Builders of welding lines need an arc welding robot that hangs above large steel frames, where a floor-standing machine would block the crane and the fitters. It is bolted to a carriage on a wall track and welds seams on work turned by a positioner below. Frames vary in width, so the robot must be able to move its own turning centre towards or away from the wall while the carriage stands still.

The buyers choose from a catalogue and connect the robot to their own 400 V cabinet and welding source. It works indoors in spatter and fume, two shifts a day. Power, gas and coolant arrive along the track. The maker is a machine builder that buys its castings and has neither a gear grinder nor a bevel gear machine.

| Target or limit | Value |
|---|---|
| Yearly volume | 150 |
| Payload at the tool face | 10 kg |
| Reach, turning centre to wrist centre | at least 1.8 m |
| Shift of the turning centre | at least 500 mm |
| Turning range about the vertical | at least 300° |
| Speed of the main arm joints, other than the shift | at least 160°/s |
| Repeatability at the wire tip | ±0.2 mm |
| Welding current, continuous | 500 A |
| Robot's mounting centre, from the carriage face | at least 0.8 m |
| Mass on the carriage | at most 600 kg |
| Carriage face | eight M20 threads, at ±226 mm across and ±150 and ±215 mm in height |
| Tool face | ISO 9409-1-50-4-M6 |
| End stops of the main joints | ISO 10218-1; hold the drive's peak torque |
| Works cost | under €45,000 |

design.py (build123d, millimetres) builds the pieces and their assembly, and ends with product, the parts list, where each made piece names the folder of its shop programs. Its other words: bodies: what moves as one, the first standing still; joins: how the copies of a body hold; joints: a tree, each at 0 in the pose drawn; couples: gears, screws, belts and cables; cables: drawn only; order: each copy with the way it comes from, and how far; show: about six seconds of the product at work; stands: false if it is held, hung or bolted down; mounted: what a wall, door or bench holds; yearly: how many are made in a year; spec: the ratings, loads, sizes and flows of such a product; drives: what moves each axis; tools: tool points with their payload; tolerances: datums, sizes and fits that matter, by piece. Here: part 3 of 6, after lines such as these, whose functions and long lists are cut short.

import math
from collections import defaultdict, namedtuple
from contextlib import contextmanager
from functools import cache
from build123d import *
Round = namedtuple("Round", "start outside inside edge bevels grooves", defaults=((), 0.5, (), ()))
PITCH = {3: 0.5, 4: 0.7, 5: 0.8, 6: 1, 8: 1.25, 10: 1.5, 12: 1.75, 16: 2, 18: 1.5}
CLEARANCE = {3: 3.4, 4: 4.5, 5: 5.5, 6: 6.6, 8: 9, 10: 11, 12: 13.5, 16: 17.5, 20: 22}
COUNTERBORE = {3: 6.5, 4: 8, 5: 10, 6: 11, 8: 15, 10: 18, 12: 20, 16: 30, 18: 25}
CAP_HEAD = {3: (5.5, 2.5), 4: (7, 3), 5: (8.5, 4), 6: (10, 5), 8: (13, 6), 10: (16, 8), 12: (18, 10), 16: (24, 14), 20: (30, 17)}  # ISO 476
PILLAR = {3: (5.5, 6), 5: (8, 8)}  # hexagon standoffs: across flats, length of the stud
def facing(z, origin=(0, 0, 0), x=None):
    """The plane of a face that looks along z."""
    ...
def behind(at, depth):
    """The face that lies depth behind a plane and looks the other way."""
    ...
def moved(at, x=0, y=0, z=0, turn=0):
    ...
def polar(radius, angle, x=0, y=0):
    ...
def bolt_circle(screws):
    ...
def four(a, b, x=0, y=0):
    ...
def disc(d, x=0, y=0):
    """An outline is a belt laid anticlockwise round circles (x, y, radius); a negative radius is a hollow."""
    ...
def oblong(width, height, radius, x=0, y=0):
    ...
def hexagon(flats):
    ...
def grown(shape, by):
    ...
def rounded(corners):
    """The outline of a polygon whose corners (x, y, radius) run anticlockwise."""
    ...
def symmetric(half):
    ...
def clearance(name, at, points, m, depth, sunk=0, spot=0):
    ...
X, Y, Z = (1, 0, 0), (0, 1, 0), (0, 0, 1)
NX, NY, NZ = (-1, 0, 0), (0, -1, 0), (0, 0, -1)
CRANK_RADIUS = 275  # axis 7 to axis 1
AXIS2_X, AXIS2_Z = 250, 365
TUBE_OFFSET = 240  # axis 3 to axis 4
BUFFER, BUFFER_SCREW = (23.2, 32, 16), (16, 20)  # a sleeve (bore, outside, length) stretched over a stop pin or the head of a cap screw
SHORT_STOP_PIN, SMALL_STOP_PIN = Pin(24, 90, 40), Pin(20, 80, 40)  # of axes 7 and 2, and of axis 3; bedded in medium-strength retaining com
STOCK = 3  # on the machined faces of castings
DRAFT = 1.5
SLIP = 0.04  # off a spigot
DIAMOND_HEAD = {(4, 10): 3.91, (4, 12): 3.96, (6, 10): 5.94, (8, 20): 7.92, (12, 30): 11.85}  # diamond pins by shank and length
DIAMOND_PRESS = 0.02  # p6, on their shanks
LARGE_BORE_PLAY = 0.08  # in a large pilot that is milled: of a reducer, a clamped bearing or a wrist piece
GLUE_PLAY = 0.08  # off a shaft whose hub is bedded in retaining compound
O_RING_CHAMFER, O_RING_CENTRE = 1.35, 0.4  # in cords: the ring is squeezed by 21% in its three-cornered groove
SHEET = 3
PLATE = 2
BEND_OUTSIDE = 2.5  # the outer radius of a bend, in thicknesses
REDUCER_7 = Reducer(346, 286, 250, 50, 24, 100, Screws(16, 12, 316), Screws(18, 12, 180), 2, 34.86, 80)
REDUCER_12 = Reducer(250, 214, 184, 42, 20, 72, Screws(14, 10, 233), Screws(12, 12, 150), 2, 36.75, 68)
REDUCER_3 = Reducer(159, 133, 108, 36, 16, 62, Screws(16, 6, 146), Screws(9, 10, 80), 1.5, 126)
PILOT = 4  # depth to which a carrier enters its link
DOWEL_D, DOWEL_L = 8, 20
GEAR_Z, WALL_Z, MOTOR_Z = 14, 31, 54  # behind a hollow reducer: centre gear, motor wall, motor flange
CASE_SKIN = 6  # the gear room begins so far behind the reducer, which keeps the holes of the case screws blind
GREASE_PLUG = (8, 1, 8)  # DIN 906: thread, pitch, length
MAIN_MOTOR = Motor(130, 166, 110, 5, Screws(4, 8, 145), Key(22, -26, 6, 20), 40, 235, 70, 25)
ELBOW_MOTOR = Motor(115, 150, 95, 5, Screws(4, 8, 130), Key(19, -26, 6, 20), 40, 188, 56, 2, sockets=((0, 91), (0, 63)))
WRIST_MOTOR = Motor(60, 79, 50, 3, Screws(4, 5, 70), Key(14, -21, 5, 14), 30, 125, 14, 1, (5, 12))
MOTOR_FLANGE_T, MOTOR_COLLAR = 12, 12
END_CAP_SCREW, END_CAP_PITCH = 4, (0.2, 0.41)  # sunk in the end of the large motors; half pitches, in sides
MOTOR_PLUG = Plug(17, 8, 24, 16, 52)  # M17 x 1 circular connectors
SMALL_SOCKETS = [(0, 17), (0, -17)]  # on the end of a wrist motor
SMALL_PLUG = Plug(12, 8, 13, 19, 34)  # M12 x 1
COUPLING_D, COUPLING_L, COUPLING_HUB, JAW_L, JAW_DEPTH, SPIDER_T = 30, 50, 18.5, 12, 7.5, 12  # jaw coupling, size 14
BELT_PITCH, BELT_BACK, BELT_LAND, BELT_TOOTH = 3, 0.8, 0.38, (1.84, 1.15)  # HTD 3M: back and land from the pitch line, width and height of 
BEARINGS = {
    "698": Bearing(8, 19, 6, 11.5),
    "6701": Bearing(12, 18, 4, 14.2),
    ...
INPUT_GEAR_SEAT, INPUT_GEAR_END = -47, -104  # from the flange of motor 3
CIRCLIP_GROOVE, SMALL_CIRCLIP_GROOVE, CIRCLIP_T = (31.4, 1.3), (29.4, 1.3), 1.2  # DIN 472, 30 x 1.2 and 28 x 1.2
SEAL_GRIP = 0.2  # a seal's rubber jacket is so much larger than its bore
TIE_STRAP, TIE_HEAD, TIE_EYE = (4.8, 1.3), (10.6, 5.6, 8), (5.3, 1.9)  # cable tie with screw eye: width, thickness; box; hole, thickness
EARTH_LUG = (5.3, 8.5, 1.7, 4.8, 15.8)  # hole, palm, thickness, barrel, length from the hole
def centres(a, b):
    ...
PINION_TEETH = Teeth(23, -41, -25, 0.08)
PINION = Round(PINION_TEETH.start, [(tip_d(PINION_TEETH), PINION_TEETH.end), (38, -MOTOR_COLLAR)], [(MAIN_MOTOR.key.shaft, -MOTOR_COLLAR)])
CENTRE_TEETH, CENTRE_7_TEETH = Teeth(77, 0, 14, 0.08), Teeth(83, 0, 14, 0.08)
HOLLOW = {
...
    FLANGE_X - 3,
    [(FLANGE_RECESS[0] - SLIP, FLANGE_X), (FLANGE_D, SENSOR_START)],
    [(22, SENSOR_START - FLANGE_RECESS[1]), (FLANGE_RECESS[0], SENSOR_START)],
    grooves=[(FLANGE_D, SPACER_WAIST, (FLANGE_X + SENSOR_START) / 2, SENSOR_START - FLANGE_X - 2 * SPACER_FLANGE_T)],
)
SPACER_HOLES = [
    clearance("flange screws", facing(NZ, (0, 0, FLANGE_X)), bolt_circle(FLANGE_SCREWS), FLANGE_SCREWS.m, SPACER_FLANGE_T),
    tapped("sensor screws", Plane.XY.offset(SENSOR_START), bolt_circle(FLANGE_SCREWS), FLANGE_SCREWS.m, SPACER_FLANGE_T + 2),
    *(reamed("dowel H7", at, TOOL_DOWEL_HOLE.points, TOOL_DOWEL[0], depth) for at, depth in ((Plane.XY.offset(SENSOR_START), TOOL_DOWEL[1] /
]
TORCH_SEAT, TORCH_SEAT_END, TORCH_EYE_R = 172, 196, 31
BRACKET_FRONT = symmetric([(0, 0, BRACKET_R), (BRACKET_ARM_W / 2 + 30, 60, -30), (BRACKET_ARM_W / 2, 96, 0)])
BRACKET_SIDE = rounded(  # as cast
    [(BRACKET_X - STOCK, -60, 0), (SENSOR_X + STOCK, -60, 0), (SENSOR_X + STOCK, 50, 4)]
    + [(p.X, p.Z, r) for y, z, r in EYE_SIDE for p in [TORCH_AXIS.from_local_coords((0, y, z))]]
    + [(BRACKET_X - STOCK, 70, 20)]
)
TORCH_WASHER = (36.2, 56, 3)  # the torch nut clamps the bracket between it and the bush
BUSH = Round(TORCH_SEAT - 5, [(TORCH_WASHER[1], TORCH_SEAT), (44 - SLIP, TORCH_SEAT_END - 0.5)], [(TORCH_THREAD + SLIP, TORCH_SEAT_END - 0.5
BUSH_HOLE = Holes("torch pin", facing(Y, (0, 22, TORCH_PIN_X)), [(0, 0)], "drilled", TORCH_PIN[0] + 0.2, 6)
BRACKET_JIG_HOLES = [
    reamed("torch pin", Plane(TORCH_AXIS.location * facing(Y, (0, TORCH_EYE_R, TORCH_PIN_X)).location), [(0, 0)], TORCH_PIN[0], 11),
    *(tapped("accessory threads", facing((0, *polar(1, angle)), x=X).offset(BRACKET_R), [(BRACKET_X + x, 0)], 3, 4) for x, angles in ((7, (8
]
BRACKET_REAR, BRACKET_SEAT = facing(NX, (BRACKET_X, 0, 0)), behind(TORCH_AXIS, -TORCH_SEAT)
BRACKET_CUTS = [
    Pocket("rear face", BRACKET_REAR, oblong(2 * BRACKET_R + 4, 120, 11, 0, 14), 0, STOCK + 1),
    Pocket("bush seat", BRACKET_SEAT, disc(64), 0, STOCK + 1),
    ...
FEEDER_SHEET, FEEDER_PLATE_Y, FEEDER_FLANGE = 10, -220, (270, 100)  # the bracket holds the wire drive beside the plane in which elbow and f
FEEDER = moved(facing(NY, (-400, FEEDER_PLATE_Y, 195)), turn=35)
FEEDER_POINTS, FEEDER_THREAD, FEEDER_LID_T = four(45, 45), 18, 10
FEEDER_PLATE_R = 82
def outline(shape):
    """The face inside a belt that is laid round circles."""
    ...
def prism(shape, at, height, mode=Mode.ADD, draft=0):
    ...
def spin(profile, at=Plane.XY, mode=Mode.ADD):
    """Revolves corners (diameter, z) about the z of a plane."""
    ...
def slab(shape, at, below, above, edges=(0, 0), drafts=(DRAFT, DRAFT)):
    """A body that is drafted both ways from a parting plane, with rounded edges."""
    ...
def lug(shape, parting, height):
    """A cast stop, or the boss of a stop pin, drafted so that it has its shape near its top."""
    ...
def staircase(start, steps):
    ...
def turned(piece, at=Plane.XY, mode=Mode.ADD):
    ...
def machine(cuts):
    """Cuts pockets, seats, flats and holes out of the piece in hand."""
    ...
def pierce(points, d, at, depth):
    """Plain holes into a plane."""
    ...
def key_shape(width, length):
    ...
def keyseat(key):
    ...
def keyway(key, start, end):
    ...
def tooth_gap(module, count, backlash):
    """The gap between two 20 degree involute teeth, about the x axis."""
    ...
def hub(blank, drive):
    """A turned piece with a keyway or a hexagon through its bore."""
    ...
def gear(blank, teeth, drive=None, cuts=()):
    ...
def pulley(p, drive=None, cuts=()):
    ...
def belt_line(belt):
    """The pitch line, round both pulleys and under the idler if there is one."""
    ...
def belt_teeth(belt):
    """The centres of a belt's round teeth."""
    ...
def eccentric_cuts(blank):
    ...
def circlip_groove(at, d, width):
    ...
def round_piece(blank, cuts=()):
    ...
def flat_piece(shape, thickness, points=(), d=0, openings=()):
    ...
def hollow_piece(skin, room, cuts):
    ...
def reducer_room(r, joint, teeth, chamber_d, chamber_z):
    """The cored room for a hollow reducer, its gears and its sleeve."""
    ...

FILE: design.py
def make_boom_rib():
    return flat_piece(BOOM_RIB, BOOM_T, openings=[BOOM_RIB_HOLE])


def make_boom_roof():
    return flat_piece(BOOM_ROOF, BOOM_T)


def make_boom_back():
    return flat_piece(BACK_PLATE, BACK_PLATE_T, BACK_PLATE_POINTS, CLEARANCE[20], [BACK_PLATE_HOLE])


def base_hood_dome(inset):
    """The outside of the dome, or with an inset the tool that it is drawn over."""
    return slab(grown(MOUNT_HOOD, -inset), Plane.XY, 0, MOUNT_HOOD_H - inset, (0, MOUNT_HOOD_EDGE - inset), (0, MOUNT_HOOD_DRAFT))


def make_base_hood():
    with BuildPart() as hood:
        prism(MOUNT_HOOD_RIM, Plane.XY, SHEET)
        add(base_hood_dome(0))
        add(base_hood_dome(SHEET), mode=Mode.SUBTRACT)
        machine(MOUNT_HOOD_HOLES)
    return hood.part


def make_hood_gasket():
    return flat_piece(MOUNT_HOOD_RIM, GASKET_T, MOUNT_HOOD_POINTS, CLEARANCE[5], [GASKET_OPENING])


# ================================================================ base


@cache
def base_skin():
    with BuildPart() as skin:
        parting = Plane.XY.offset(-STOCK)
        prism(disc(BASE_FLANGE_D), parting, BASE_FLANGE_T + STOCK, draft=DRAFT)
        prism(disc(BASE_D), parting, BASE_H + STOCK, draft=BARREL_DRAFT)
        fillet([e for e in skin.edges().filter_by(GeomType.CIRCLE) if e.center().Z > 0], 5)
        add(slab(oblong(BOX_W + 4, 160, 8, 0, BOX_Y - 50), parting, 0, BOX_H + STOCK, (0, 4), (1, 1)))
        split(bisect_by=BOX_FACE, keep=Keep.BOTTOM)
        add(lug(STOP_RIB, parting, STOP_RIB_H + STOCK))
    return skin.part


@cache
def base_room():
    with BuildPart() as room:
        reducer_room(REDUCER_7, JOINT_7, CENTRE_7_TEETH, BASE_GEAR_ROOM_D, REDUCER_7.seat + BASE_LEDGE)
        add(slab(disc(BASE_ROOM_D), Plane.XY.offset(-10), 0, MOTOR_7.origin.Z - STOCK + 10, (0, 4), (0, 1)))
        width = BOX_W - 2 * BOX_WALL
        prism(oblong(width, BOX_H - 2 * BOX_WALL, 14), BOX_FACE.offset(10), BASE_D / 2 - BOX_Y - 12)
        prism(oblong(width - 4, 60, 6, 0, 70), BOX_FACE.offset(-30), -80)
    return room.part

def make_base():
    return hollow_piece(base_skin(), base_room(), BASE_CUTS + BASE_JIG_HOLES)


def make_connector_plate():
    with BuildPart() as plate:
        add(flat_piece(BOX_PLATE, BOX_PLATE_T, BOX_POINTS, CLEARANCE[5], CONNECTOR_OPENINGS))
        pierce(CONNECTOR_HOLES, 4, Plane.XY.offset(BOX_PLATE_T), BOX_PLATE_T)
    return plate.part


def make_name_plate():
    return flat_piece(NAME_SHAPE, PLATE, NAME_POINTS, CLEARANCE[3])


def make_rating_plate():
    wall = [(BASE_D / 2 + GLUE_PLAY - (z + STOCK) * math.tan(math.radians(BARREL_DRAFT)), z) for z in RATING_PLATE_Z]
    first, last = RATING_PLATE_ANGLES
    with BuildPart() as plate:
        with BuildSketch(Plane.XZ.rotated((0, 0, first))):
            Polygon(*((r + RATING_PLATE_T, z) for r, z in wall), *wall[::-1], align=None)
        revolve(axis=Axis.Z, revolution_arc=last - first)
    return plate.part


def make_brake_board():
    return flat_piece(oblong(BOARD_W, BOARD_L, 0), BOARD_T, BOARD_POINTS, 3.2)


def make_motor_pinion():
    return gear(PINION, PINION_TEETH, MAIN_MOTOR.key)


def make_centre_gear():
    return gear(CENTRE_GEAR, CENTRE_TEETH, cuts=[CENTRE_GEAR_HOLES[REDUCER_12]])


def make_large_centre_gear():
    return gear(CENTRE_GEAR_7, CENTRE_7_TEETH, cuts=[CENTRE_GEAR_HOLES[REDUCER_7]])


def make_cable_sleeve():
    return round_piece(SLEEVE)


def make_long_cable_sleeve():
    return round_piece(SLEEVE_7)


def make_cable_liner():
    return round_piece(liner(REDUCER_12))


def make_long_cable_liner():
    return round_piece(liner(REDUCER_7))


# ================================================================ eccentric crank


def crank_body(inset, top, bottom, edge):
    with BuildPart() as body:
        add(slab(grown(CRANK_SHAPE, -inset), Plane.XY.offset(CRANK_PARTING), CRANK_PARTING - top, bottom - CRANK_PARTING, (0, edge)))
        split(bisect_by=CRANK_SLOPE_FACE.offset(-1.3 * inset), keep=Keep.BOTTOM)
        fillet(body.edges().filter_by(Axis.Y).sort_by(Axis.Z)[0], 100)
        roof = [e for f in body.faces() if f.normal_at().Z < -0.9 for e in f.edges()]
        fillet([e for e in roof if roof.count(e) == 1], edge)
    return body.part


@cache
def crank_skin():
    with BuildPart() as skin:
        add(crank_body(0, CRANK_TOP, CRANK_BOTTOM, CRANK_EDGE))
        for d, joint in zip(CRANK_PADS, (JOINT_7, CRANK_JOINT_1)):
            prism(disc(d), joint.offset(-8), 8 + PILOT + STOCK, draft=3)
        add(slab(BUFFER_7_PAD, Plane.XY.offset(JOINT_7.origin.Z + 8), 8 + PILOT + STOCK, 0, drafts=(3, 0)))
        prism(STOP_1_PAD, STOP_1.offset(-8), 8 + STOCK, draft=3)
    return skin.part


@cache
def crank_room():
    with BuildPart() as room:
        add(crank_body(CRANK_WALL, JOINT_7.origin.Z + HUB_WALL, CRANK_JOINT_1.origin.Z - HUB_WALL, CRANK_EDGE - CRANK_WALL))
        prism(STOP_1_BOSS, Plane.XY.offset(STOP_1.origin.Z), -STOP_SEAT_L - 8, Mode.SUBTRACT)
        prism(disc(STOP_SEAT_D - 2 * STOCK), STOP_1.offset(10), -STOP_SEAT_L - 20)
        prism(disc(LOWER_OPENING_D), Plane.XY.offset(CRANK_PARTING), CRANK_BOTTOM - CRANK_PARTING + 10)
        prism(disc(UPPER_OPENING_D, CRANK_RADIUS), Plane.XY.offset(CRANK_PARTING), CRANK_TOP - CRANK_PARTING)
    return room.part


def make_crank():
    return hollow_piece(crank_skin(), crank_room(), CRANK_CUTS + CRANK_JIG_HOLES)


def make_stop_pin():
    return round_piece(STOP_PIN)


def plain_pin(pin):
    return Round(0, [(pin.d - SLIP, pin.length)], edge=1)


def make_short_stop_pin():
    return round_piece(plain_pin(SHORT_STOP_PIN))


def make_small_stop_pin():
    return round_piece(plain_pin(SMALL_STOP_PIN))


def make_lower_lid():
    return flat_piece(disc(LOWER_LID_D), SHEET, LOWER_LID_POINTS, CLEARANCE[5])


def make_upper_lid():
    return flat_piece(disc(UPPER_LID_D), SHEET, UPPER_LID_POINTS, CLEARANCE[5])


# ================================================================ angular base


def make_bright_ring():
    return round_piece(Round(-RING_H, [(RING_D, -RING_GAP)], edge=RING_EDGE), [*RING_CUTS, RING_HOLES, RING_GAUGE])


@cache
def shoulder_skin():
    with BuildPart() as foot:
        prism(disc(RING_D), Plane.XY.offset(-STOCK), FOOT_H + STOCK)
        fillet(foot.edges().sort_by(Axis.Z)[-1], 8)
        with BuildSketch(Plane.YZ):
            Polygon(*FOOT_SCOOP, align=None)
        extrude(amount=RING_D, both=True, mode=Mode.INTERSECT)
        for way in (NY, Y):
            prism(FOOT_NOTCH, facing(way, x=(-way[1], 0, 0)).offset(SHOULDER_HALF - 2), 30, Mode.SUBTRACT, -4)
    with BuildPart() as skin:
        add(slab(SHOULDER_SHAPE, Plane.XZ, SHOULDER_HALF, SHOULDER_HALF, (SHOULDER_EDGE, SHOULDER_EDGE)))
        prism(WINDOW, Plane.XZ.offset(SHOULDER_HALF), -SHOULDER_WALL, Mode.SUBTRACT)
        walls = [f for f in skin.faces() if abs(f.normal_at().Y) < 1e-6]
        fillet([f.edges().sort_by(Axis.Y)[0] for f in walls], WINDOW_BLEND)
        recess = slab(TRIANGLE_RECESS, Plane.XZ.offset(SHOULDER_HALF + 1), 5, 0, drafts=(20, 0))
        add([recess, recess.mirror(Plane.XZ)], mode=Mode.SUBTRACT)
        add(foot.part)
        prism(disc(2 * BARREL_R - 6), facing(Y, (AXIS2_X, 0, AXIS2_Z)), JOINT_GAP_Y + STOCK, draft=2)
        prism(oblong(70, 28, 8), facing(Y, (AXIS2_X, 0, MARK_FACE.origin.Z - 11)), 128, draft=1)
        add(slab(oblong(24, 72, 6, SHOULDER_REAR + 8, FEEDER_FACE.origin.Z), Plane.XZ, 46, 46))
        add([lug(shape, Plane.XZ, -LUG_TOP) for shape in STOP_2_LUGS])
        prism(FOOT_LUG_SHAPE, FOOT_LUG, FOOT_LUG_H)
    return skin.part


@cache
def shoulder_room():
    inner = SHOULDER_HALF - SHOULDER_WALL
    with BuildPart() as room:
        add(slab(MOTOR_ROOM, Plane.XZ, inner, inner, (SHOULDER_EDGE - SHOULDER_WALL,) * 2))
        wall = MOTOR_2.offset(STOCK)
        axis = -centres(PINION_TEETH, CENTRE_TEETH)
        prism([(axis, 0, GEAR_ROOM_D / 2 + 10), (0, 0, 41)], wall, -SHOULDER_HALF, Mode.SUBTRACT)
        prism(disc(2 * BARREL_R - 20, axis), wall.offset(-76), -SHOULDER_HALF, Mode.SUBTRACT)
        prism(oblong(MAIN_MOTOR.side + 14, MAIN_MOTOR.side + 14, 22), wall, WALL_Z - MOTOR_Z - STOCK, Mode.SUBTRACT)
        prism(WINDOW, Plane.XZ.offset(inner - 30), 60)
        prism(BAY, Plane.XZ.offset(-BAY_HALF), 2 * BAY_HALF)
        prism(TRIANGLE, Plane.XZ.offset(-TRIANGLE_HALF), 2 * TRIANGLE_HALF)
        prism(WEB_HOLE, Plane.YZ.offset(20), 60)
        prism(BACK_HOLE, Plane.XY.offset(330), 180)
        spin(FOOT_HOLLOW)
        for joint in (JOINT_1, JOINT_2):
            reducer_room(REDUCER_12, joint, CENTRE_TEETH, GEAR_ROOM_D, REDUCER_12.length + CASE_SKIN)
    return room.part


def make_angular_base():
    return hollow_piece(shoulder_skin(), shoulder_room(), SHOULDER_CUTS)


def make_zero_plate():
    return flat_piece(MARK_SHAPE, PLATE, MARK_POINTS, CLEARANCE[4], [MARK_SLOT])


def hood_body(hood, inset, skirt=0):
    """The outside of a hood over its rim, or with an inset and a skirt the tool that it is drawn over."""
    top = hood_holes(hood).at
    facets = sorted({(side * turn % 360, distance, lean) for turn, distance, lean in hood.facets for side in (1, -1)})
    with BuildPart() as body:
        prism(disc(4 * hood.motor.side), top.offset(-HOOD_EDGE), -2 * hood.motor.side)
        for turn, distance, lean in facets:
            split(bisect_by=Plane(top.location * Rot(0, 0, turn) * Pos(distance, 0) * Rot(0, 90 - lean, 0)).offset(-HOOD_EDGE), keep=Keep.BOTTOM)
        offset(amount=HOOD_EDGE - inset)
        split(bisect_by=Plane.XY.offset(-skirt))
    return body.part


def faceted_hood(hood):
    return hollow_piece(hood_body(hood, 0), hood_body(hood, SHEET, 1), [hood_holes(hood)])


def hood_holes(hood):
    return clearance("hood screws", Plane(hood.rim.location.inverse() * Pos(0, 0, hood.motor.length + hood.pillar + SHEET)), hood.points, 5, SHEET)


def make_motor_hood():
    return faceted_hood(MAIN_HOOD)


# ================================================================ pivot arm


def arm_back(inset):
    """All that lies beyond the arm's stepped outer face."""
    line = [(y - inset, z, r) for y, z, r in ARM_BACK]
    with BuildPart() as beyond:
        prism(rounded([(400, line[0][1], 0), (400, line[-1][1], 0), *line[::-1]]), Plane.YZ.offset(-200), 400)
    return beyond.part


def arm_body(inset, back_inset):
    with BuildPart() as body:
        parting = Plane.XZ.offset(-ARM_PARTING_Y)
        add(slab(grown(ARM_SHAPE, -inset), parting, 110, ARM_PARTING_Y - ARM_FACE_Y - STOCK - inset, (0, 3 if inset else 8), (ARM_SIDE_DRAFT, 3)))
        add(arm_back(back_inset), mode=Mode.SUBTRACT)
        back = [e for f in body.faces() if f.normal_at().Y > 0.8 for e in f.edges()]
        fillet([e for e in back if back.count(e) == 1], ARM_EDGE - inset)
    return body.part


@cache
def arm_skin():
    with BuildPart() as panel:
        add(slab(ARM_PANEL, Plane.XZ.offset(-270), 0, 60, drafts=(0, 5)))
        add(arm_back(ARM_PANEL_DEPTH), mode=Mode.INTERSECT)
        for z in ARM_RIBS:
            prism([(200, z - 7, 0), (280, z - 2, 0), (280, z + 2, 0), (200, z + 7, 0)], Plane.YZ.offset(-100), 200, Mode.SUBTRACT)
    with BuildPart() as skin:
        add(arm_body(0, 0))
        add(panel.part, mode=Mode.SUBTRACT)
        for (_, _, r), joint in zip(ARM_SHAPE, (ARM_JOINT_2, ARM_JOINT_3)):
            prism(disc(2 * r - 3), joint.offset(-8), 8 + PILOT + STOCK, draft=3)
        for cover in (HUB_COVER, ELBOW_COVER):
            prism(grown(cover.shape, 1), cover.at.offset(-6), 6 + STOCK, draft=3)
        for x, y in BUFFER_PADS:
            prism(disc(BUFFER[1] + 2, x, y), ARM_BUFFERS.at.offset(-1), 1 + STOCK, draft=3)
    return skin.part


@cache
def arm_room():
    with BuildPart() as room:
        add(arm_body(ARM_WALL, ARM_WALL + ARM_PANEL_DEPTH))
        for r, joint, cover in ((REDUCER_12, ARM_JOINT_2, HUB_COVER), (REDUCER_3, ARM_JOINT_3, ELBOW_COVER)):
            prism(disc(r.carrier + 44), behind(joint, 0), HUB_WALL, Mode.SUBTRACT, 45)
            prism(disc(cover.opening), cover.at.offset(-25), 35)
        prism(disc(HUB_CORE_D), ARM_JOINT_2.offset(15), -HUB_WALL - 20)
        prism(BUFFER_RIB, ARM_BUFFERS.at.offset(-BUFFER_SCREW[1]), BUFFER_SCREW[1], Mode.SUBTRACT, -5)
        for boss in STOP_2_BOSSES:
            prism(boss, ARM_BUFFERS.at, ARM_FACE_Y - ARM_BACK[0][0], Mode.SUBTRACT)
    return room.part


def make_pivot_arm():
    d, width, depth = FACE_GROOVE
    with BuildPart() as arm:
        add(hollow_piece(arm_skin(), arm_room(), ARM_CUTS))
        spin([(d - width, 0), (d - width, -depth), (d + width, -depth), (d + width, 0)], ARM_JOINT_3, Mode.SUBTRACT)
    return arm.part


def make_slot_grommet():
    return flat_piece(SLOT_GROMMET, SOFT_SHEET, openings=[SLOT_GROMMET_EYE])  # slit with a knife to take the cables


def cover_dome(cover, inset):
    return slab(grown(cover.dome, -inset), Plane.XY, 0, cover.height - inset, (0, COVER_EDGE - inset), (0, COVER_DRAFT))


def rim_holes(points):
    return clearance("rim screws", Plane.XY.offset(SHEET), points, 5, SHEET)


def rimmed_cover(rim, points, outside, inside):
    with BuildPart() as cover:
        prism(rim, Plane.XY, SHEET)
        add(outside)
        add(inside, mode=Mode.SUBTRACT)
        machine([rim_holes(points)])
    return cover.part


def make_hub_cover():
    return rimmed_cover(HUB_COVER.shape, HUB_COVER.points, cover_dome(HUB_COVER, 0), cover_dome(HUB_COVER, SHEET))


def make_elbow_cover():
    return rimmed_cover(ELBOW_COVER.shape, ELBOW_COVER.points, cover_dome(ELBOW_COVER, 0), cover_dome(ELBOW_COVER, SHEET))


# ================================================================ elbow


@cache
def elbow_skin():
    far_flank = [(-y, z, r) for y, z, r in reversed(HEAD_FLANK)]
    with BuildPart() as skin:
        add(slab(HEAD_SIDE, Plane.XZ, HEAD_HALF + 5, HEAD_HALF + 5))
        prism(rounded([(HEAD_HALF, -125, 0), *HEAD_FLANK, *far_flank, (-HEAD_HALF, -125, 0)]), Plane.YZ.offset(-250), 500, Mode.INTERSECT)
        flanks = [e for f in skin.faces() if abs(f.normal_at().Y) > 0.5 for e in f.edges()]
        fillet([e for e in flanks if flanks.count(e) == 1], HEAD_EDGE)
        prism(disc(2 * NOSE_R, 0, NOSE_Z), NOSE_FACE.offset(STOCK), -NOSE_X - 70)
        fillet(skin.edges(Select.NEW), HEAD_BLEND)
        add(slab(disc(2 * ELBOW_R), Plane.XZ, JOINT_GAP_Y + STOCK, HEAD_HALF - 8, drafts=(1, 1)))
        prism(rounded([(-HEAD_HALF - 1, 140, 0), (-200, 140, 0), (-200, HEAD_SLANT[1][1], 0), *HEAD_SLANT[::-1]]), Plane.YZ.offset(-250), 500, Mode.SUBTRACT)
        prism(LOBE_SHAPE, NOSE_FACE.offset(STOCK), -75)
        spin([(0, 0), (ZERO_BOSS_D, 0), (ZERO_BOSS_D, -20), (8, -30), (0, -30)], facing(Y, (ZERO_BOSS[0], JOINT_GAP_Y + STOCK, ZERO_BOSS[1])))
        add(lug(STOP_3_BOSS, Plane.XZ, -HEAD_HALF))
    return skin.part


@cache
def elbow_room():
    with BuildPart() as pocket:
        prism(ELBOW_POCKET, Plane.XZ.offset(STOCK - MOTOR_3.origin.Y), 160)
        split(bisect_by=Plane(MOTOR_3.location * ELBOW_HOOD_RIM.location).offset(-ELBOW_LIP), keep=Keep.BOTTOM)
    with BuildPart() as room:
        prism(HEAD_ROOM_SIDE, Plane.XZ.offset(-HEAD_HALF), 2 * HEAD_HALF)
        prism(HEAD_ROOM_FRONT, Plane.YZ.offset(-150), 300, Mode.INTERSECT)
        prism(disc(LOOP_ROOM[1] + 2 * LOOP_WALL), facing(Y, (0, LOOP_ROOM_Y - LOOP_WALL, 0)), HEAD_HALF, Mode.SUBTRACT)
        prism(disc(NOSE_BORE, 0, NOSE_Z), Plane.YZ.offset(NOSE_BOSS_X - 4), -NOSE_BOSS_X - 30)
        prism(HEAD_ROOM_FRONT, Plane.YZ.offset(BULKHEAD_X), BULKHEAD_T, Mode.SUBTRACT)
        for pad in PLATE_PADS:
            prism(pad, Plane.YZ.offset(PLATE_X - STOCK), BULKHEAD_T, Mode.SUBTRACT)
        prism(grown(NOSE_BOSS, 2.5), Plane.YZ.offset(LOBE_ROOM_X), NOSE_X + 15 - LOBE_ROOM_X)
        prism(disc(COUPLING_D + 4, 0, LAY_Z), Plane.YZ.offset(PLATE_X), LOBE_ROOM_X + 1 - PLATE_X)
        prism([(0, LAY_Z + 3, 16), (0, TUBE_OFFSET - 50, 40)], Plane.YZ.offset(70), LOBE_ROOM_X - 68)
        prism(DRIVE_OPENING, Plane.YZ.offset(PLATE_X - 2 * STOCK), 2 * BULKHEAD_T)
        for opening in (REAR_OPENING, MOTOR_4_ROOM):
            prism(opening, Plane.YZ, CAP_END - 10)
        prism(MOTOR_4_ROOM, Plane.YZ, BULKHEAD_X)
        add(pocket.part)
        prism(ELBOW_WINDOW, Plane.XZ, HEAD_HALF + 16)
        prism(CABLE_WINDOW, Plane.XY.offset(80), 35)
        prism(grown(TOP_PLATE_SHAPE, 1), TOP_FACE, 10)
        prism(TOP_OPENING, TOP_FACE, -28)
        floor, seat = LOOP_ROOM_Y, JOINT_3.origin.Y - REDUCER_3.seat + STOCK
        bore = REDUCER_3.body - 2 * STOCK
        steps = [(0, 20), (50, 20), (50, GREASE_ROOM_Y), (104, GREASE_ROOM_Y), (bore, GREASE_ROOM_Y + 30), (bore, seat)]
        steps += [(LOOP_ROOM[0], seat), (LOOP_ROOM[0], floor), (LOOP_ROOM[1], floor), (LOOP_ROOM[1], 165), (0, 165)]
        spin(steps, facing(Y))
        prism([(x - math.copysign(3, x), z, 9) for x, z in GREASE_3_POINTS], Plane.XZ.offset(-GREASE_ROOM_Y), -32)
        prism(LOOP_EXIT, Plane.XZ.offset(-floor - 1), 30)
    return room.part


def make_elbow_housing():
    return hollow_piece(elbow_skin(), elbow_room(), ELBOW_CUTS)


def make_loop_trough():
    floor = facing(Y, (0, LOOP_ROOM_Y, 0))
    with BuildPart() as trough:
        for inset, mode in ((0, Mode.ADD), (TROUGH_WALL, Mode.SUBTRACT)):
            with BuildSketch(floor.offset(inset)):
                Circle(LOOP_R + TROUGH_W / 2 + TROUGH_WALL - inset)
                Circle(LOOP_R - TROUGH_W / 2 - TROUGH_WALL + inset, mode=Mode.SUBTRACT)
            extrude(amount=TROUGH_TOP - LOOP_ROOM_Y - inset, mode=mode)
        prism(grown(LOOP_EXIT, 1), Plane.XZ.offset(-LOOP_ROOM_Y), -TROUGH_WALL - 1, Mode.SUBTRACT)
    return trough.part


def make_elbow_hood():
    with BuildPart() as hood:
        add(faceted_hood(ELBOW_HOOD))
        split(bisect_by=Plane.YZ.offset(hood.part.bounding_box().min.X + SHEET / 2))  # the rim's feather edge is trimmed off
    return hood.part


def make_side_plate():
    return flat_piece(SIDE_PLATE_SHAPE, PLATE, SIDE_PLATE_POINTS, CLEARANCE[4])


def make_top_plate():
    return flat_piece(TOP_PLATE_SHAPE, PLATE, TOP_PLATE_POINTS, CLEARANCE[4])


def make_motor_plate():
    with BuildPart() as plate:
        prism(PLATE_SHAPE, PLATE_REAR, -PLATE_T)
        machine(PLATE_CUTS)
    return plate.part


def make_nut_plate():
    return flat_piece(NUT_PLATE, NUT_PLATE_T, bolt_circle(WRIST_MOTOR.screws), WRIST_MOTOR.screws.m, [NUT_PLATE_HOLE])


def make_nose_cover():
    with BuildPart() as cover:
        with BuildSketch(NOSE_FACE):
            add(outline(NOSE_SHAPE))
        extrude(amount=NOSE_END - NOSE_X)
        chamfer(cover.faces().sort_by(Axis.X)[-1].edges(), NOSE_EDGE)
        prism(NOSE_BOSS, NOSE_FACE, NOSE_BOSS_X - NOSE_X)
        machine(NOSE_CUTS + NOSE_LOCK_WAYS + NOSE_LOCKS)
    return cover.part

def cap_dome(inset):
    end = Plane(REAR_FACE.location.inverse() * facing(NX, (CAP_END + inset, 0, 0)).location)
    with BuildPart() as dome:
        prism(grown(CAP_DOME, -inset), Plane.XY, 60, draft=CAP_DRAFT)
        split(bisect_by=end, keep=Keep.BOTTOM)
        fillet(dome.faces().filter_by(end).edges(), CAP_EDGE - inset)
    return dome.part


def make_rear_cap():
    return rimmed_cover(CAP_RIM, CAP_POINTS, cap_dome(0), cap_dome(SHEET))


def angle_bracket(width, foot, thickness):
    """A foot on z = 0 that runs along x and bends up at x = 0."""
    bend = BEND_OUTSIDE * thickness
    prism(rounded([(bend, -width / 2, 0), (foot, -width / 2, 5), (foot, width / 2, 5), (bend, width / 2, 0)]), Plane.XY, thickness)
    end = Plane.YZ.offset(bend) * outline(oblong(width, thickness, 0, 0, thickness / 2))
    revolve(end, Axis((bend, 0, bend), Y), 90)


GUIDE_LEG = symmetric([(GUIDE_W / 2, BEND_OUTSIDE * SHEET, 0), (0, GUIDE_H, GUIDE_W / 2)])


def make_hose_guide():
    with BuildPart() as guide:
        angle_bracket(GUIDE_W, GUIDE_FOOT, SHEET)
        prism(GUIDE_LEG, Plane.YZ, SHEET)
        pierce([(0, GUIDE_H)], GUIDE_EYE, Plane.YZ.offset(SHEET), SHEET)
        pierce(GUIDE_POINTS, CLEARANCE[5], Plane.XY.offset(SHEET), SHEET)
    return guide.part


FEEDER_BRACKET = facing(NX, FEEDER_FACE.origin + Vector(0, FEEDER_PLATE_Y, 0))
FEEDER_FOOT_POINTS = [(x - FEEDER_PLATE_Y, y) for x, y in FEEDER_FACE_POINTS]
FEEDER_LEG_POINTS = [tuple(FEEDER_BRACKET.to_local_coords(FEEDER.from_local_coords(p)))[1:] for p in [(0, 0), *FEEDER_POINTS]]
FEEDER_ROOT = symmetric([(FEEDER_FLANGE[1] / 2, BEND_OUTSIDE * FEEDER_SHEET, 0)])
FEEDER_LEG = [FEEDER_ROOT[0], (FEEDER_FLANGE[1] / 2 - 30, 55, 30), (*FEEDER_LEG_POINTS[0], FEEDER_PLATE_R), (-FEEDER_FLANGE[1] / 2 - 20, 55, -20), FEEDER_ROOT[1]]


def make_wire_drive_bracket():
    with BuildPart() as bracket:
        angle_bracket(FEEDER_FLANGE[1], FEEDER_FLANGE[0], FEEDER_SHEET)
        prism(FEEDER_LEG, Plane.YZ, FEEDER_SHEET)
        pierce(FEEDER_LEG_POINTS[1:], CLEARANCE[8], Plane.YZ.offset(FEEDER_SHEET), FEEDER_SHEET)
        pierce(FEEDER_FOOT_POINTS, CLEARANCE[8], Plane.XY.offset(FEEDER_SHEET), FEEDER_SHEET)
    return bracket.part


# ================================================================ tube and shafts


@cache
def tube_skin():
    taper = math.degrees(math.atan((TUBE_D - TUBE_TIP_D) / 2 / (TUBE_FLARE - TUBE_ROOT)))
    crest = Plane(facing(NY, (TUBE_ROOT, -TUBE_D / 2, 0)).location * Rot(0, taper, 0) * Pos(-TUBE_ROOT, 0, 0))
    pad = slab(grown(TUBE_PAD, 3), crest.offset(-11), 0, 12, (0, 2), (0, 15))
    recess = slab(TUBE_PAD_RECESS, crest.offset(2), 3.5, 0, drafts=(20, 0))
    with BuildPart() as square:
        add(slab(oblong(140, 2 * WRIST_R + 2, 2, TUBE_SQUARE), Plane.XZ, WRIST_W / 2, WRIST_W / 2, drafts=(1, 1)))
        fillet([e for e in square.edges().filter_by(Axis.X) if abs(e.center().Y) > 1], 0.9)
        spin([(0, TUBE_FLARE), (TUBE_TIP_D, TUBE_FLARE), (TUBE_CORNER_D, TUBE_SQUARE), (TUBE_CORNER_D, TUBE_END + STOCK), (0, TUBE_END + STOCK)], Plane.YZ, Mode.INTERSECT)
    with BuildPart() as skin:
        start = TUBE_START - STOCK
        collar = [(0, start), (ROLL_RING_D + 2 * STOCK, start), (ROLL_RING_D + 2 * STOCK, NOSE_END - 2)]
        spin([*collar, (TUBE_D, TUBE_ROOT), (TUBE_TIP_D, TUBE_FLARE), (0, TUBE_FLARE)], Plane.YZ)
        add([square.part, pad, pad.mirror(Plane.XZ)])
        add([recess, recess.mirror(Plane.XZ)], mode=Mode.SUBTRACT)
    return skin.part


@cache
def tube_room():
    rear, front = TUBE_PILOT - 2 * STOCK, FORK_SPIGOT[0] - 2 * STOCK
    first, last = MIDDLE_END + 2, FRONT_CARRIER.start - 2
    rear_end = [(0, TUBE_START - 15), (rear, TUBE_START - 15), (rear, first), (TUBE_CORE_D, first), (TUBE_CORE_D, first + TUBE_WEB), (rear, first + TUBE_WEB)]
    middle = [(TUBE_D - 2 * TUBE_WALL - 1, first + 2 * TUBE_WEB), (TUBE_TIP_D - 2 * TUBE_WALL, TUBE_FLARE), (TUBE_TIP_D - 8, TUBE_SQUARE)]
    front_end = [(front, last - TUBE_WEB), (TUBE_CORE_D, last - TUBE_WEB), (TUBE_CORE_D, last), (front, last), (front, TUBE_END + 15), (0, TUBE_END + 15)]
    with BuildPart() as room:
        spin(rear_end + middle + front_end, Plane.YZ)
    return room.part


def make_arm_tube():
    with BuildPart() as tube:
        add(tube_skin())
        add(tube_room(), mode=Mode.SUBTRACT)
        spin([(0, TUBE_START), *TUBE_COLLAR, (2 * TUBE_D, TUBE_ROOT), (2 * TUBE_D, 0), (0, 0)], Plane.YZ, Mode.SUBTRACT)
        split(bisect_by=TUBE_FRONT, keep=Keep.BOTTOM)
        machine(TUBE_BORES + TUBE_HOLES)
    return tube.part


def make_middle_bearing_carrier():
    return round_piece(MIDDLE_CARRIER)


def make_sliding_sleeve():
    return round_piece(SLIDING_SLEEVE)


def make_front_bearing_carrier():
    return round_piece(FRONT_CARRIER)


def make_bearing_retainer():
    return make_washer(*RETAINER)


def make_retainer_shim():
    return make_washer(*RETAINER_SHIM)


def make_roll_pulley():
    return pulley(ROLL_PULLEY, cuts=[ROLL_PULLEY_HOLES])


def make_lay_pulley():
    return pulley(LAY_PULLEY, LAY_KEY)


def make_motor_pulley():
    return pulley(MOTOR_PULLEY, WRIST_MOTOR.key)


def make_bell_pulley():
    return pulley(BELL_PULLEY, OUTER_KEY, [BELL_LOCK])


def make_long_eccentric():
    with BuildPart() as eccentric:
        turned(LONG_ECCENTRIC)
        turned(IDLER_STUB._replace(bevels=[(*IDLER_STUB.outside[0], 0, 0)]), moved(Plane.XY, ROLL_THROW))
        machine([ECCENTRIC_HEX])
    return eccentric.part


def make_journal():
    return round_piece(JOURNAL)


def make_lay_shaft():
    return round_piece(LAY_SHAFT, [keyseat(COUPLING_KEY), keyseat(LAY_KEY)])


def make_steady():
    return round_piece(STEADY)


def make_outer_shaft():
    return round_piece(OUTER_SHAFT, [keyseat(OUTER_KEY), keyseat(OUTER_MITRE_KEY)])


def make_inner_shaft():
    return round_piece(INNER_SHAFT, CROSS_PINS)


def make_inner_shaft_rear_end():
    return round_piece(INNER_REAR, [INNER_SOCKETS[0], keyseat(COUPLING_KEY), CROSS_PINS[0]])


def make_inner_shaft_front_end():
    return round_piece(INNER_FRONT, [INNER_SOCKETS[1], INNER_HEX, CROSS_PINS[1]])


# ================================================================ wrist and torch bracket


def make_wrist_fork():
    reach = 2 * WRIST_R
    slot = [(SLOT_X, SLOT_FLAT), (SLOT_X, -SLOT_FLAT), (SLOT_X - 30, -SLOT_FLAT - 30), (SLOT_X - 30, -reach), (reach, -reach), (reach, reach), (SLOT_X - 30, reach), (SLOT_X - 30, SLOT_FLAT + 30)]
    with BuildPart() as fork:
        prism(CHEEK_SHAPE, Plane.XZ.offset(-FORK_HALF_W), 2 * FORK_HALF_W)
        with BuildSketch(Plane.XZ):
            Polygon(*slot, align=None)
        extrude(amount=SLOT_HALF, both=True, mode=Mode.SUBTRACT)
        prism(FORK_FLANGE, Plane.YZ.offset(FORK_X), FORK_FLANGE_T)
        prism(disc(FORK_SPIGOT[0] - LARGE_BORE_PLAY), FORK_REAR, -FORK_SPIGOT[1])
        chamfer(fork.faces().sort_by(Axis.X)[0].edges(), 0.5)
        machine([*FORK_CUTS, *FORK_PLUGS, FORK_GAUGE])
        for at in SHAFT_CLIPS:
            circlip_groove(at, *SMALL_CIRCLIP_GROOVE)
    return fork.part


def make_flange_plate():
    return flat_piece(STRAP_SHAPE, PLATE, STRAP_POINTS, CLEARANCE[4])


def make_fork_plate():
    return flat_piece(TAB_SHAPE, PLATE, [(0, 0)], CLEARANCE[4])


def make_cheek_cover():
    with BuildPart() as cover:
        prism(CHEEK_COVER_SHAPE, Plane.XY, CHEEK_T)
        fillet(cover.faces().sort_by(Axis.Z)[-1].edges(), CHEEK_EDGE)
        machine(CHEEK_CUTS)
    return cover.part


def make_swing_body():
    with BuildPart() as body:
        prism(disc(2 * SWING_R), Plane.XZ.offset(-SWING_HALF), 2 * SWING_HALF)
        split(bisect_by=Plane.YZ.offset(SWING_FLAT), keep=Keep.BOTTOM)
        prism(NECK_SHAPE, Plane.YZ.offset(SWING_FLAT), NECK_END - SWING_FLAT)
        machine(SWING_CUTS)
        circlip_groove(Plane.YZ.offset(CIRCLIP_X), *CIRCLIP_GROOVE)
    return body.part


def make_cheek_pulley():
    return pulley(CHEEK_PULLEY, PULLEY_HEX, [PULLEY_RECESS])


def make_input_pulley():
    return pulley(INPUT_PULLEY, PULLEY_HEX, [PULLEY_RECESS])


def make_short_eccentric():
    return round_piece(SHORT_ECCENTRIC, eccentric_cuts(SHORT_ECCENTRIC))


def make_bevel_shaft():
    return round_piece(BEVEL_SHAFT, [MITRE_HEX, CROSS_HEX, PULLEY_SCREW])


def make_input_shaft():
    return round_piece(INPUT_SHAFT, [WAVE_HEX, PULLEY_HEX, PULLEY_SCREW])


def make_bend_cap():
    return round_piece(BEND_CAP, CAP_CUTS)


def make_twist_cap():
    return round_piece(TWIST_CAP, CAP_CUTS)


def make_spindle():
    return round_piece(SPINDLE, [SPINDLE_RECESS, *SPINDLE_HOLES, TOOL_DOWEL_HOLE, SPINDLE_GAUGE, SPINDLE_HEX])


def make_spindle_spacer():
    return round_piece(SPINDLE_SPACER)


def make_inner_spacer():
    return round_piece(INNER_SPACER)


def make_preload_spacer():
    return round_piece(PRELOAD_SPACER)


@cache
def bracket_skin():
    with BuildPart() as side:
        add(slab(BRACKET_SIDE, Plane.XZ, 0, 50))
        mirror(about=Plane.XZ)
    with BuildPart() as skin:
        prism(BRACKET_FRONT, Plane.YZ.offset(SENSOR_START), 120)
        prism(disc(2 * TORCH_EYE_R), BRACKET_SEAT.offset(STOCK + 1), -40)
        add(side.part, mode=Mode.INTERSECT)
    return skin.part


def make_torch_bracket():
    with BuildPart() as bracket:
        add(bracket_skin())
        machine(BRACKET_CUTS + BRACKET_JIG_HOLES)
    return bracket.part


def make_torch_spacer():
    return round_piece(TORCH_SPACER, SPACER_HOLES)


def make_insulating_bush():
    return round_piece(BUSH, [BUSH_HOLE])


def make_insulating_washer():
    return make_washer(*TORCH_WASHER)


# ================================================================ bought parts


def hex_socket(key, top, depth):
    prism(hexagon(key), Plane.XY.offset(top), -depth, Mode.SUBTRACT)


def make_cap_screw(m, length):
    head, key = CAP_HEAD[m]
    with BuildPart() as screw:
        spin([(0, -length), (m - 1, -length), (m, 0.5 - length), (m, 0), (head, 0), (head, 0.9 * m), (head - 0.2 * m, m), (0, m)])
        hex_socket(key, m, 0.55 * m)
    return screw.part


def make_washer_screw(m, length, washer):
    d, thickness = washer
    with BuildPart() as screw:
        add(Pos(0, 0, thickness) * make_cap_screw(m, length))
        prism(disc(d), Plane.XY, thickness)
    return screw.part


def make_button_screw(m, length):
    with BuildPart() as screw:
        spin([(0, -length), (m - 1, -length), (m, 0.5 - length), (m, 0), (1.9 * m, 0), (1.9 * m, 0.1 * m), (1.5 * m, 0.36 * m), (0.85 * m, 0.55 * m), (0, 0.55 * m)])
        hex_socket(0.6 * m, 0.55 * m, 0.4 * m)
    return screw.part


def make_set_screw(m, length):
    with BuildPart() as screw:
        turned(Round(-length, [(m, 0)]))
        hex_socket(m / 2, 0, 0.4 * length)
    return screw.part


def make_grease_plug():
    return make_set_screw(GREASE_PLUG[0], GREASE_PLUG[2])  # its thread tapers 1:16


def make_screw_plug():
    with BuildPart() as plug:
        turned(Round(-12, [(18, 0), (23, 4)]))
        hex_socket(8, 4, 7)
    return plug.part


def make_hole_plug(d):
    return round_piece(Round(-6, [(d + SEAL_GRIP, 0), (d + 4, 1)], edge=0.3))


def make_dowel(d, length):
    return round_piece(Round(0, [(d, length)]))


def make_diamond_pin(d, length):
    """The shank is pressed in; the head is a little smaller, and is relieved to two lands."""
    with BuildPart() as pin:
        turned(Round(0, [(DIAMOND_HEAD[d, length], length)]))
        turned(Round(0, [(d + DIAMOND_PRESS, length / 2)]))
        with BuildSketch(Plane.XY.offset(length / 2)):
            Circle(d)
            Polygon((0.35 * d, 0), (0, 0.68 * d), (-0.35 * d, 0), (0, -0.68 * d), align=None, mode=Mode.SUBTRACT)
        extrude(amount=length / 2, mode=Mode.SUBTRACT)
    return pin.part


def make_washer(bore, d, thickness):
    return flat_piece(disc(d), thickness, [(0, 0)], bore)


def make_key(width, length):
    with BuildPart() as key:
        prism(key_shape(width, length), Plane.YZ, width)
    return key.part


def make_pillar(m, height):
    (flats, stud), pitch = PILLAR[m], PITCH[m]
    with BuildPart() as pillar:
        turned(Round(0, [(1.18 * flats, height)], edge=0.08 * flats))
        prism(hexagon(flats), moved(Plane.XY, turn=30), height, Mode.INTERSECT)
        spin([(0, -stud), *staircase(-stud, [(m, -1.5 * pitch), (m - 1.3 * pitch, 0)]), (0, 0)])
        chamfer(pillar.edges().sort_by(Axis.Z)[0], 0.6 * pitch)
        pierce([(0, 0)], m, Plane.XY.offset(height), 2 * m)
    return pillar.part


def make_cable_tie(bundle):
    (width, strap), (hole, thickness), (y, z) = TIE_STRAP, TIE_EYE, tie_loop(bundle)
    with BuildPart() as tie:
        prism([(0, 0, hole), (hole, hole + 1, 0), (-hole, hole + 1, 0)], Plane.XY, thickness)
        prism(oblong(*TIE_HEAD[:2], 1, 0, hole + TIE_HEAD[1] / 2), Plane.XY, TIE_HEAD[2])
        prism([(hole + TIE_HEAD[1] - strap, TIE_HEAD[2] / 2, strap / 2), (y, z, bundle / 2 + strap)], Plane.YZ.offset(-width / 2), width)
        pierce([(y, z)], bundle, Plane.YZ.offset(width / 2), width)
        pierce([(0, 0)], hole, Plane.XY.offset(thickness), thickness)
    return tie.part


def make_earth_lug():
    hole, palm, thickness, barrel, length = EARTH_LUG
    with BuildPart() as lug:
        add(flat_piece([(0, 0, palm / 2), (palm, 0, barrel / 2 - 0.5)], thickness, [(0, 0)], hole))
        turned(Round(palm - 1, [(barrel, length)]), facing(X, (0, 0, barrel / 2 + 0.1)))
    return lug.part


def make_circlip(d):
    with BuildPart() as clip:
        add(make_washer(d - 6, d, CIRCLIP_T))
        prism(oblong(10, 6, 0, d / 2), Plane.XY, CIRCLIP_T, Mode.SUBTRACT)
    return clip.part


def raceway(b, gap):
    """Where a bearing's rings meet; the row of balls is drawn as a ridge of the inner ring"""
    return [(b.split + 2 * gap, (b.width - gap) / 3), ((b.split + b.outside) / 2 + 2 * gap, (2 * b.width + gap) / 3), (b.split + 2 * gap, b.width)]


def make_inner_ring(size):
    b = BEARINGS[size]
    return round_piece(Round(0, raceway(b, 0), [(b.bore, b.width)], 0.3))


def make_outer_ring(size):
    b = BEARINGS[size]
    return round_piece(Round(0, [(b.outside, b.width)], raceway(b, 0.3), 0.3))


def make_lip_seal(shaft, bore, width):
    """Its closed back lies on z = 0, and its lip looks along z."""
    lip = min(1, width / 5)
    jacket = [(shaft + 2 * lip, 0), (bore + SEAL_GRIP, 0), (bore + SEAL_GRIP, width), (bore - 3 * lip, width), (bore - 3 * lip, 1.5 * lip)]
    with BuildPart() as seal:
        spin([*jacket, (shaft + 4 * lip, 1.5 * lip), (shaft + 4 * lip, width - lip), (shaft, width - lip), (shaft, width - 2 * lip)])
    return seal.part


def make_o_ring(bore, cord, middle=0):
    """middle: its mean diameter, where it lies in a turned groove."""
    with BuildPart() as ring:
        Torus(middle / 2 or bore / 2 + O_RING_CENTRE * cord, cord / 2)
    return ring.part


def make_reducer_case(r):
    back = HOLLOW[r].tube + 36 if r.sleeve else 28
    with BuildPart() as case:
        turned(Round(PILOT + 2, [(r.body - SLIP, r.seat - r.flange_t), (r.flange, r.seat), (r.body - SLIP, r.length)], [(r.carrier + 0.6, r.length - 6), (back, r.length)]))
        pierce(bolt_circle(r.case_screws), CLEARANCE[r.case_screws.m], Plane.XY.offset(r.seat), r.flange_t)
    return case.part


def make_reducer_carrier(r):
    end = r.length - 6.3
    with BuildPart() as carrier:
        turned(Round(0, [(r.carrier - SLIP, end)], [(HOLLOW[r].tube + 0.6, end - 8.3), (HOLLOW[r].tube + 49, end)] if r.sleeve else [(26.6, end)]))
        pierce(bolt_circle(r.carrier_screws), r.carrier_screws.m, facing(NZ), 2 * r.carrier_screws.m)
        pierce([(r.carrier_screws.circle / 2, 0)], DOWEL_D, facing(NZ), DOWEL_L / 2 + 1)
        if r.sleeve:
            pierce([HOLLOW[r].port], GREASE_WAY_D, facing(NZ), end)
            turned(Round(end - 12, [(HOLLOW[r].tube + 44, end)], [(HOLLOW[r].tube + 20, end)]), mode=Mode.SUBTRACT)
    return carrier.part


def make_reducer_input_tube(r):
    seat, d, screws = r.length + GEAR_Z, HOLLOW[r].tube, HOLLOW[r].screws
    with BuildPart() as tube:
        turned(Round(8, [(d, r.length - 14.3), (d + 48, r.length - 6.3), (d, r.length + 2), (d + 34, seat), (d, seat + 8)], [(r.sleeve + 3, seat + 8)]))
        pierce(bolt_circle(screws), screws.m, Plane.XY.offset(seat), GEAR_Z - 2)
        pierce([polar(d / 2 + 15, 60 * k) for k in range(6)], 10, Plane.XY.offset(r.length - 6.3), 8)  # grease passes its gear
    return tube.part


def make_reducer_input_gear():
    key, floor = ELBOW_MOTOR.key, -ELBOW_MOTOR.shaft_l - 1
    with BuildPart() as pinion:
        turned(Round(INPUT_GEAR_END, [(26, -50), (36, -MOTOR_COLLAR)], [(15, INPUT_GEAR_SEAT), (CLEARANCE[8], floor), (key.shaft, -MOTOR_COLLAR)]))
        keyway(key, floor, -MOTOR_COLLAR)
    return pinion.part


def motor_rooms(m):
    """Diameter, start and end of the rotor's magnets, of the brake and of the encoder."""
    return [(round(d * m.side), round(a * m.length), round(b * m.length)) for d, a, b in ((0.52, 0.12, 0.55), (0.72, 0.62, 0.77), (0.5, 0.83, 0.94))]

def socket_planes(m):
    return [facing(X, (m.side / 2, across, m.length - back), NZ) for across, back in m.sockets]


def make_motor_stator(m):
    end, groove = Plane.XY.offset(m.length), COUNTERBORE[m.screws.m] + 1
    with BuildPart() as stator:
        with BuildSketch():
            Rectangle(m.side, m.side)
            Circle(m.corner / 2, mode=Mode.INTERSECT)
        extrude(amount=m.length)
        chamfer(stator.faces().sort_by(Axis.Z)[-1].edges(), m.side / 40)
        for x, y in bolt_circle(m.screws):  # the corners are fluted for the screws
            prism(oblong(3 * groove, 3 * groove, groove / 2, x + math.copysign(groove, x), y + math.copysign(groove, y)), end, MOTOR_FLANGE_T - m.length, Mode.SUBTRACT)
        pierce(bolt_circle(m.screws), CLEARANCE[m.screws.m], Plane.XY.offset(MOTOR_FLANGE_T), MOTOR_FLANGE_T)
        for _, start, _ in motor_rooms(m)[1:]:  # seams of the brake and encoder housings
            with BuildSketch(Plane.XY.offset(start - 4)):
                Rectangle(2 * m.side, 2 * m.side)
                Rectangle(m.side - 2, m.side - 2, mode=Mode.SUBTRACT)
            extrude(amount=1, mode=Mode.SUBTRACT)
        prism(disc(m.spigot), Plane.XY, -m.spigot_h)
        turned(Round(-5, [(m.boss, m.boss_h)], edge=m.boss_h / 6), end)
        if m is WRIST_MOTOR:
            for x, y in SMALL_SOCKETS:
                prism(disc(SMALL_PLUG.thread, x, y), end, SMALL_PLUG.socket_h)
        else:
            for at in socket_planes(m):
                prism(disc(MOTOR_PLUG.thread), at.offset(-2), MOTOR_PLUG.socket_h + 2)
            head, key = CAP_HEAD[END_CAP_SCREW]
            with BuildSketch(end), Locations(*four(*(share * m.side for share in END_CAP_PITCH))):
                Circle(COUNTERBORE[END_CAP_SCREW] / 2)
                Circle(head / 2, mode=Mode.SUBTRACT)
                RegularPolygon(key / 2, 6, major_radius=False)
            extrude(amount=-key, mode=Mode.SUBTRACT)
        if m in HOOD_POINTS:
            pierce(HOOD_POINTS[m], 5, end, 12)
        prism(disc(m.key.shaft + 6.2), Plane.XY.offset(-m.spigot_h), m.spigot_h + motor_rooms(m)[2][2] + 1, Mode.SUBTRACT)
        for d, start, stop in motor_rooms(m):
            prism(disc(d), Plane.XY.offset(start), stop - start, Mode.SUBTRACT)
    return stator.part


def make_motor_rotor(m):
    (d, start, stop), _, (_, _, end) = motor_rooms(m)
    with BuildPart() as rotor:
        turned(Round(-m.shaft_l, [(m.key.shaft, -MOTOR_COLLAR), (m.key.shaft + 6, start + 0.3), (d - 1.5, stop - 0.3), (m.key.shaft + 6, end)]))
        machine([keyseat(m.key)])
        pierce([(0, 0)], m.end_thread[0], facing(NZ, (0, 0, -m.shaft_l)), m.end_thread[1])
    return rotor.part


def make_motor_insert(m, room):
    """The brake (room 1) or the encoder (room 2) inside a motor."""
    d, start, stop = motor_rooms(m)[room]
    return round_piece(Round(start, [(d, stop)], [(m.key.shaft + 7, stop)]))


def make_angled_plug(p):
    with BuildPart() as plug:
        turned(Round(0, [(p.d + 2, p.height + p.d / 2 + 1)], [(p.thread, p.socket_h)], 1))
        fillet(plug.edges().sort_by(Axis.Z)[-1], 0.9)
        turned(Round(0.38 * p.d, [(0.83 * p.d, 0.35 * p.length), (p.d, 0.73 * p.length), (0.75 * p.d, p.length)]), facing(X, (0, 0, p.height)))
    return plug.part


def make_roll_reducer_case():
    end = ROLL_RING_X + ROLL_BEARING_W
    with BuildPart() as case:
        turned(Round(ROLL_CASE_X - 7.5, [(ROLL_CASE_PILOT - SLIP, ROLL_CASE_X), (ROLL_CASE_D, end)], [(ROLL_INPUT.outside[1][0] + 0.6, end)]))
        pierce(bolt_circle(ROLL_CASE_SCREWS), ROLL_CASE_SCREWS.m, facing(NZ, (0, 0, ROLL_CASE_X)), ROLL_CASE_THREAD)
    return case.part


def make_roll_reducer_ring():
    end = TUBE_START + TUBE_PILOT_L
    with BuildPart() as ring:
        turned(Round(ROLL_RING_X, [(ROLL_RING_D, TUBE_START), (TUBE_PILOT - SLIP, end)], [(ROLL_CASE_D + 0.6, ROLL_RING_X + ROLL_BEARING_W + 0.3), (ROLL_INPUT.outside[1][0] + 0.6, end)]))
        pierce(bolt_circle(TUBE_SCREWS), CLEARANCE[TUBE_SCREWS.m], Plane.XY.offset(TUBE_START), TUBE_START - ROLL_RING_X)
    return ring.part


def make_roll_reducer_input():
    with BuildPart() as shaft:
        turned(ROLL_INPUT)
        pierce(bolt_circle(ROLL_INPUT_SCREWS), ROLL_INPUT_SCREWS.m, facing(NZ, (0, 0, ROLL_INPUT.start)), UNIT_THREAD)
    return shaft.part


def make_unit_ring(u):
    with BuildPart() as ring:
        turned(Round(u.seat, [(UNIT_D - SLIP, u.end)], [(UNIT_OUTPUT_D + 0.6, u.end - 3), (UNIT_BORE, u.end)], 0.3))
        pierce(bolt_circle(UNIT_SCREWS), CLEARANCE[UNIT_SCREWS.m], Plane.XY.offset(u.end), u.end - u.seat)
    return ring.part


def make_unit_output(u):
    face = facing(NZ, (0, 0, u.output))
    with BuildPart() as output:
        turned(Round(u.output, [(UNIT_OUTPUT_D - SLIP, u.end - 3.3)], [(UNIT_BORE + 1, u.end - 3.3)], 0.3))
        pierce(bolt_circle(u.screws), u.screws.m, face, UNIT_THREAD)
        if u is BEND_UNIT:
            pierce(UNIT_DOWELS, UNIT_DOWEL[0], face, UNIT_DOWEL[1] / 2 + 1)
    return output.part


def make_wave_generator():
    with BuildPart() as generator:
        hub(Round(WAVE_HEX.start, [(UNIT_BORE + 0.4, WAVE_HEX.end - 0.5), (15, WAVE_HEX.end)], edge=0.1), WAVE_HEX)
    return generator.part


def jaws(start, height, first, count):
    """The 45 degree sectors of a jaw coupling."""
    section = Plane.XZ * outline(oblong(JAW_DEPTH, height, 0, (COUPLING_D - JAW_DEPTH) / 2, start + height / 2))
    for k in range(count):
        revolve(Rot(0, 0, first - 22.5 + k * 360 / count) * section, Axis.Z, 45)


def make_coupling_hub():
    with BuildPart() as half:
        hub(Round(0, [(COUPLING_D, COUPLING_HUB)], [(COUPLING_KEY.shaft + SLIP / 2, COUPLING_HUB)], 0), COUPLING_KEY)
        jaws(COUPLING_HUB, JAW_L, 90, 2)
    return half.part


def make_coupling_spider():
    start = (COUPLING_L - SPIDER_T) / 2
    with BuildPart() as spider:
        prism(disc(COUPLING_D - 2 * JAW_DEPTH), Plane.XY.offset(start), SPIDER_T)
        jaws(start, SPIDER_T, 45, 4)
    return spider.part


def make_belt(belt):
    with BuildPart() as band:
        with BuildSketch():
            add(outline(grown(belt_line(belt), BELT_BACK)))
            add(outline(grown(belt_line(belt), -BELT_LAND)), mode=Mode.SUBTRACT)
            with Locations(*belt_teeth(belt)):
                Circle(BELT_TOOTH[0] / 2)
        extrude(amount=belt.width / 2, both=True)
    return band.part


def make_mitre_gear(g):
    radius, slant = g.module * g.count / 2, g.module / math.sqrt(2)
    tip, root = (radius + slant, radius - slant), (radius - 1.25 * slant, radius + 1.25 * slant)
    inner, heel = g.front / root[1], min(root[1] + 1.2, g.back)
    nose, boss = (g.hub, []) if g.nose < g.front else ([], [(g.hub[0][0], heel), *g.hub])
    gaps = [Plane((0, 0, 2 * radius * k), (1, 0, -1), (1, 0, 1)) * tooth_gap(g.module * k, g.count * math.sqrt(2), g.backlash) for k in (inner - 0.03, 1.05)]
    cutter = Solid.make_loft([gap.outer_wire() for gap in gaps], True)
    with BuildPart() as wheel:
        spin([(0, g.nose), *nose, (2 * inner * root[0], g.front), (2 * inner * tip[0], inner * tip[1]), (2 * tip[0], tip[1]), (2 * (2 * radius - heel), heel), *boss, (0, g.back)])
        if g.bore:
            prism(disc(g.bore) if g.key else hexagon(g.bore), Plane.XY, g.back, Mode.SUBTRACT)
        if g.key:
            keyway(g.key, heel + 2, g.back)
        add([Rot(0, 0, (k + 0.5) * 360 / g.count) * cutter for k in range(g.count)], mode=Mode.SUBTRACT)
    return wheel.part


def make_flanged_mitre_gear():
    with BuildPart() as wheel:
        add(make_mitre_gear(FLANGED_MITRE))
        turned(MITRE_FLANGE)
        machine([MITRE_FLANGE_HOLES])
    return wheel.part


def make_connector_housing():
    with BuildPart() as housing:
        add(flat_piece(oblong(43, 113, 4), 4, four(*CONNECTOR_SCREWS), CLEARANCE[4]))
        prism(oblong(43, 93, 5), Plane.XY, CONNECTOR_H)
        prism(oblong(CONNECTOR_CUTOUT[0] - 1, CONNECTOR_CUTOUT[1] - 1, 3), Plane.XY.offset(-CONNECTOR_DEPTH), CONNECTOR_DEPTH + CONNECTOR_H + 12)
        for y in (-28, 28):  # pivots of the locking levers
            prism(disc(9, y, 18), Plane.YZ.offset(-25), 50)
    return housing.part


def make_connector_hood():
    with BuildPart() as hood:
        add(slab(oblong(43, 93, 8), Plane.XY.offset(CONNECTOR_H), 0, HOOD_H - CONNECTOR_H, (0, 5), (0, 1)))
        turned(Round(HOOD_H - 5, [(30, HOOD_H + 10), (24, HOOD_H + 22)], edge=1.5))
        prism(oblong(CONNECTOR_CUTOUT[0] - 1, CONNECTOR_CUTOUT[1] - 1, 3), Plane.XY.offset(CONNECTOR_H), 12, Mode.SUBTRACT)
    return hood.part


def make_distributor():
    width, length, depth = DISTRIBUTOR_SIZE
    with BuildPart() as block:
        add(flat_piece(oblong(width + 4, length + 22, 4), PLATE, DISTRIBUTOR_POINTS, CLEARANCE[4]))
        prism(oblong(width, length, 6.5), Plane.XY, depth)
    return block.part
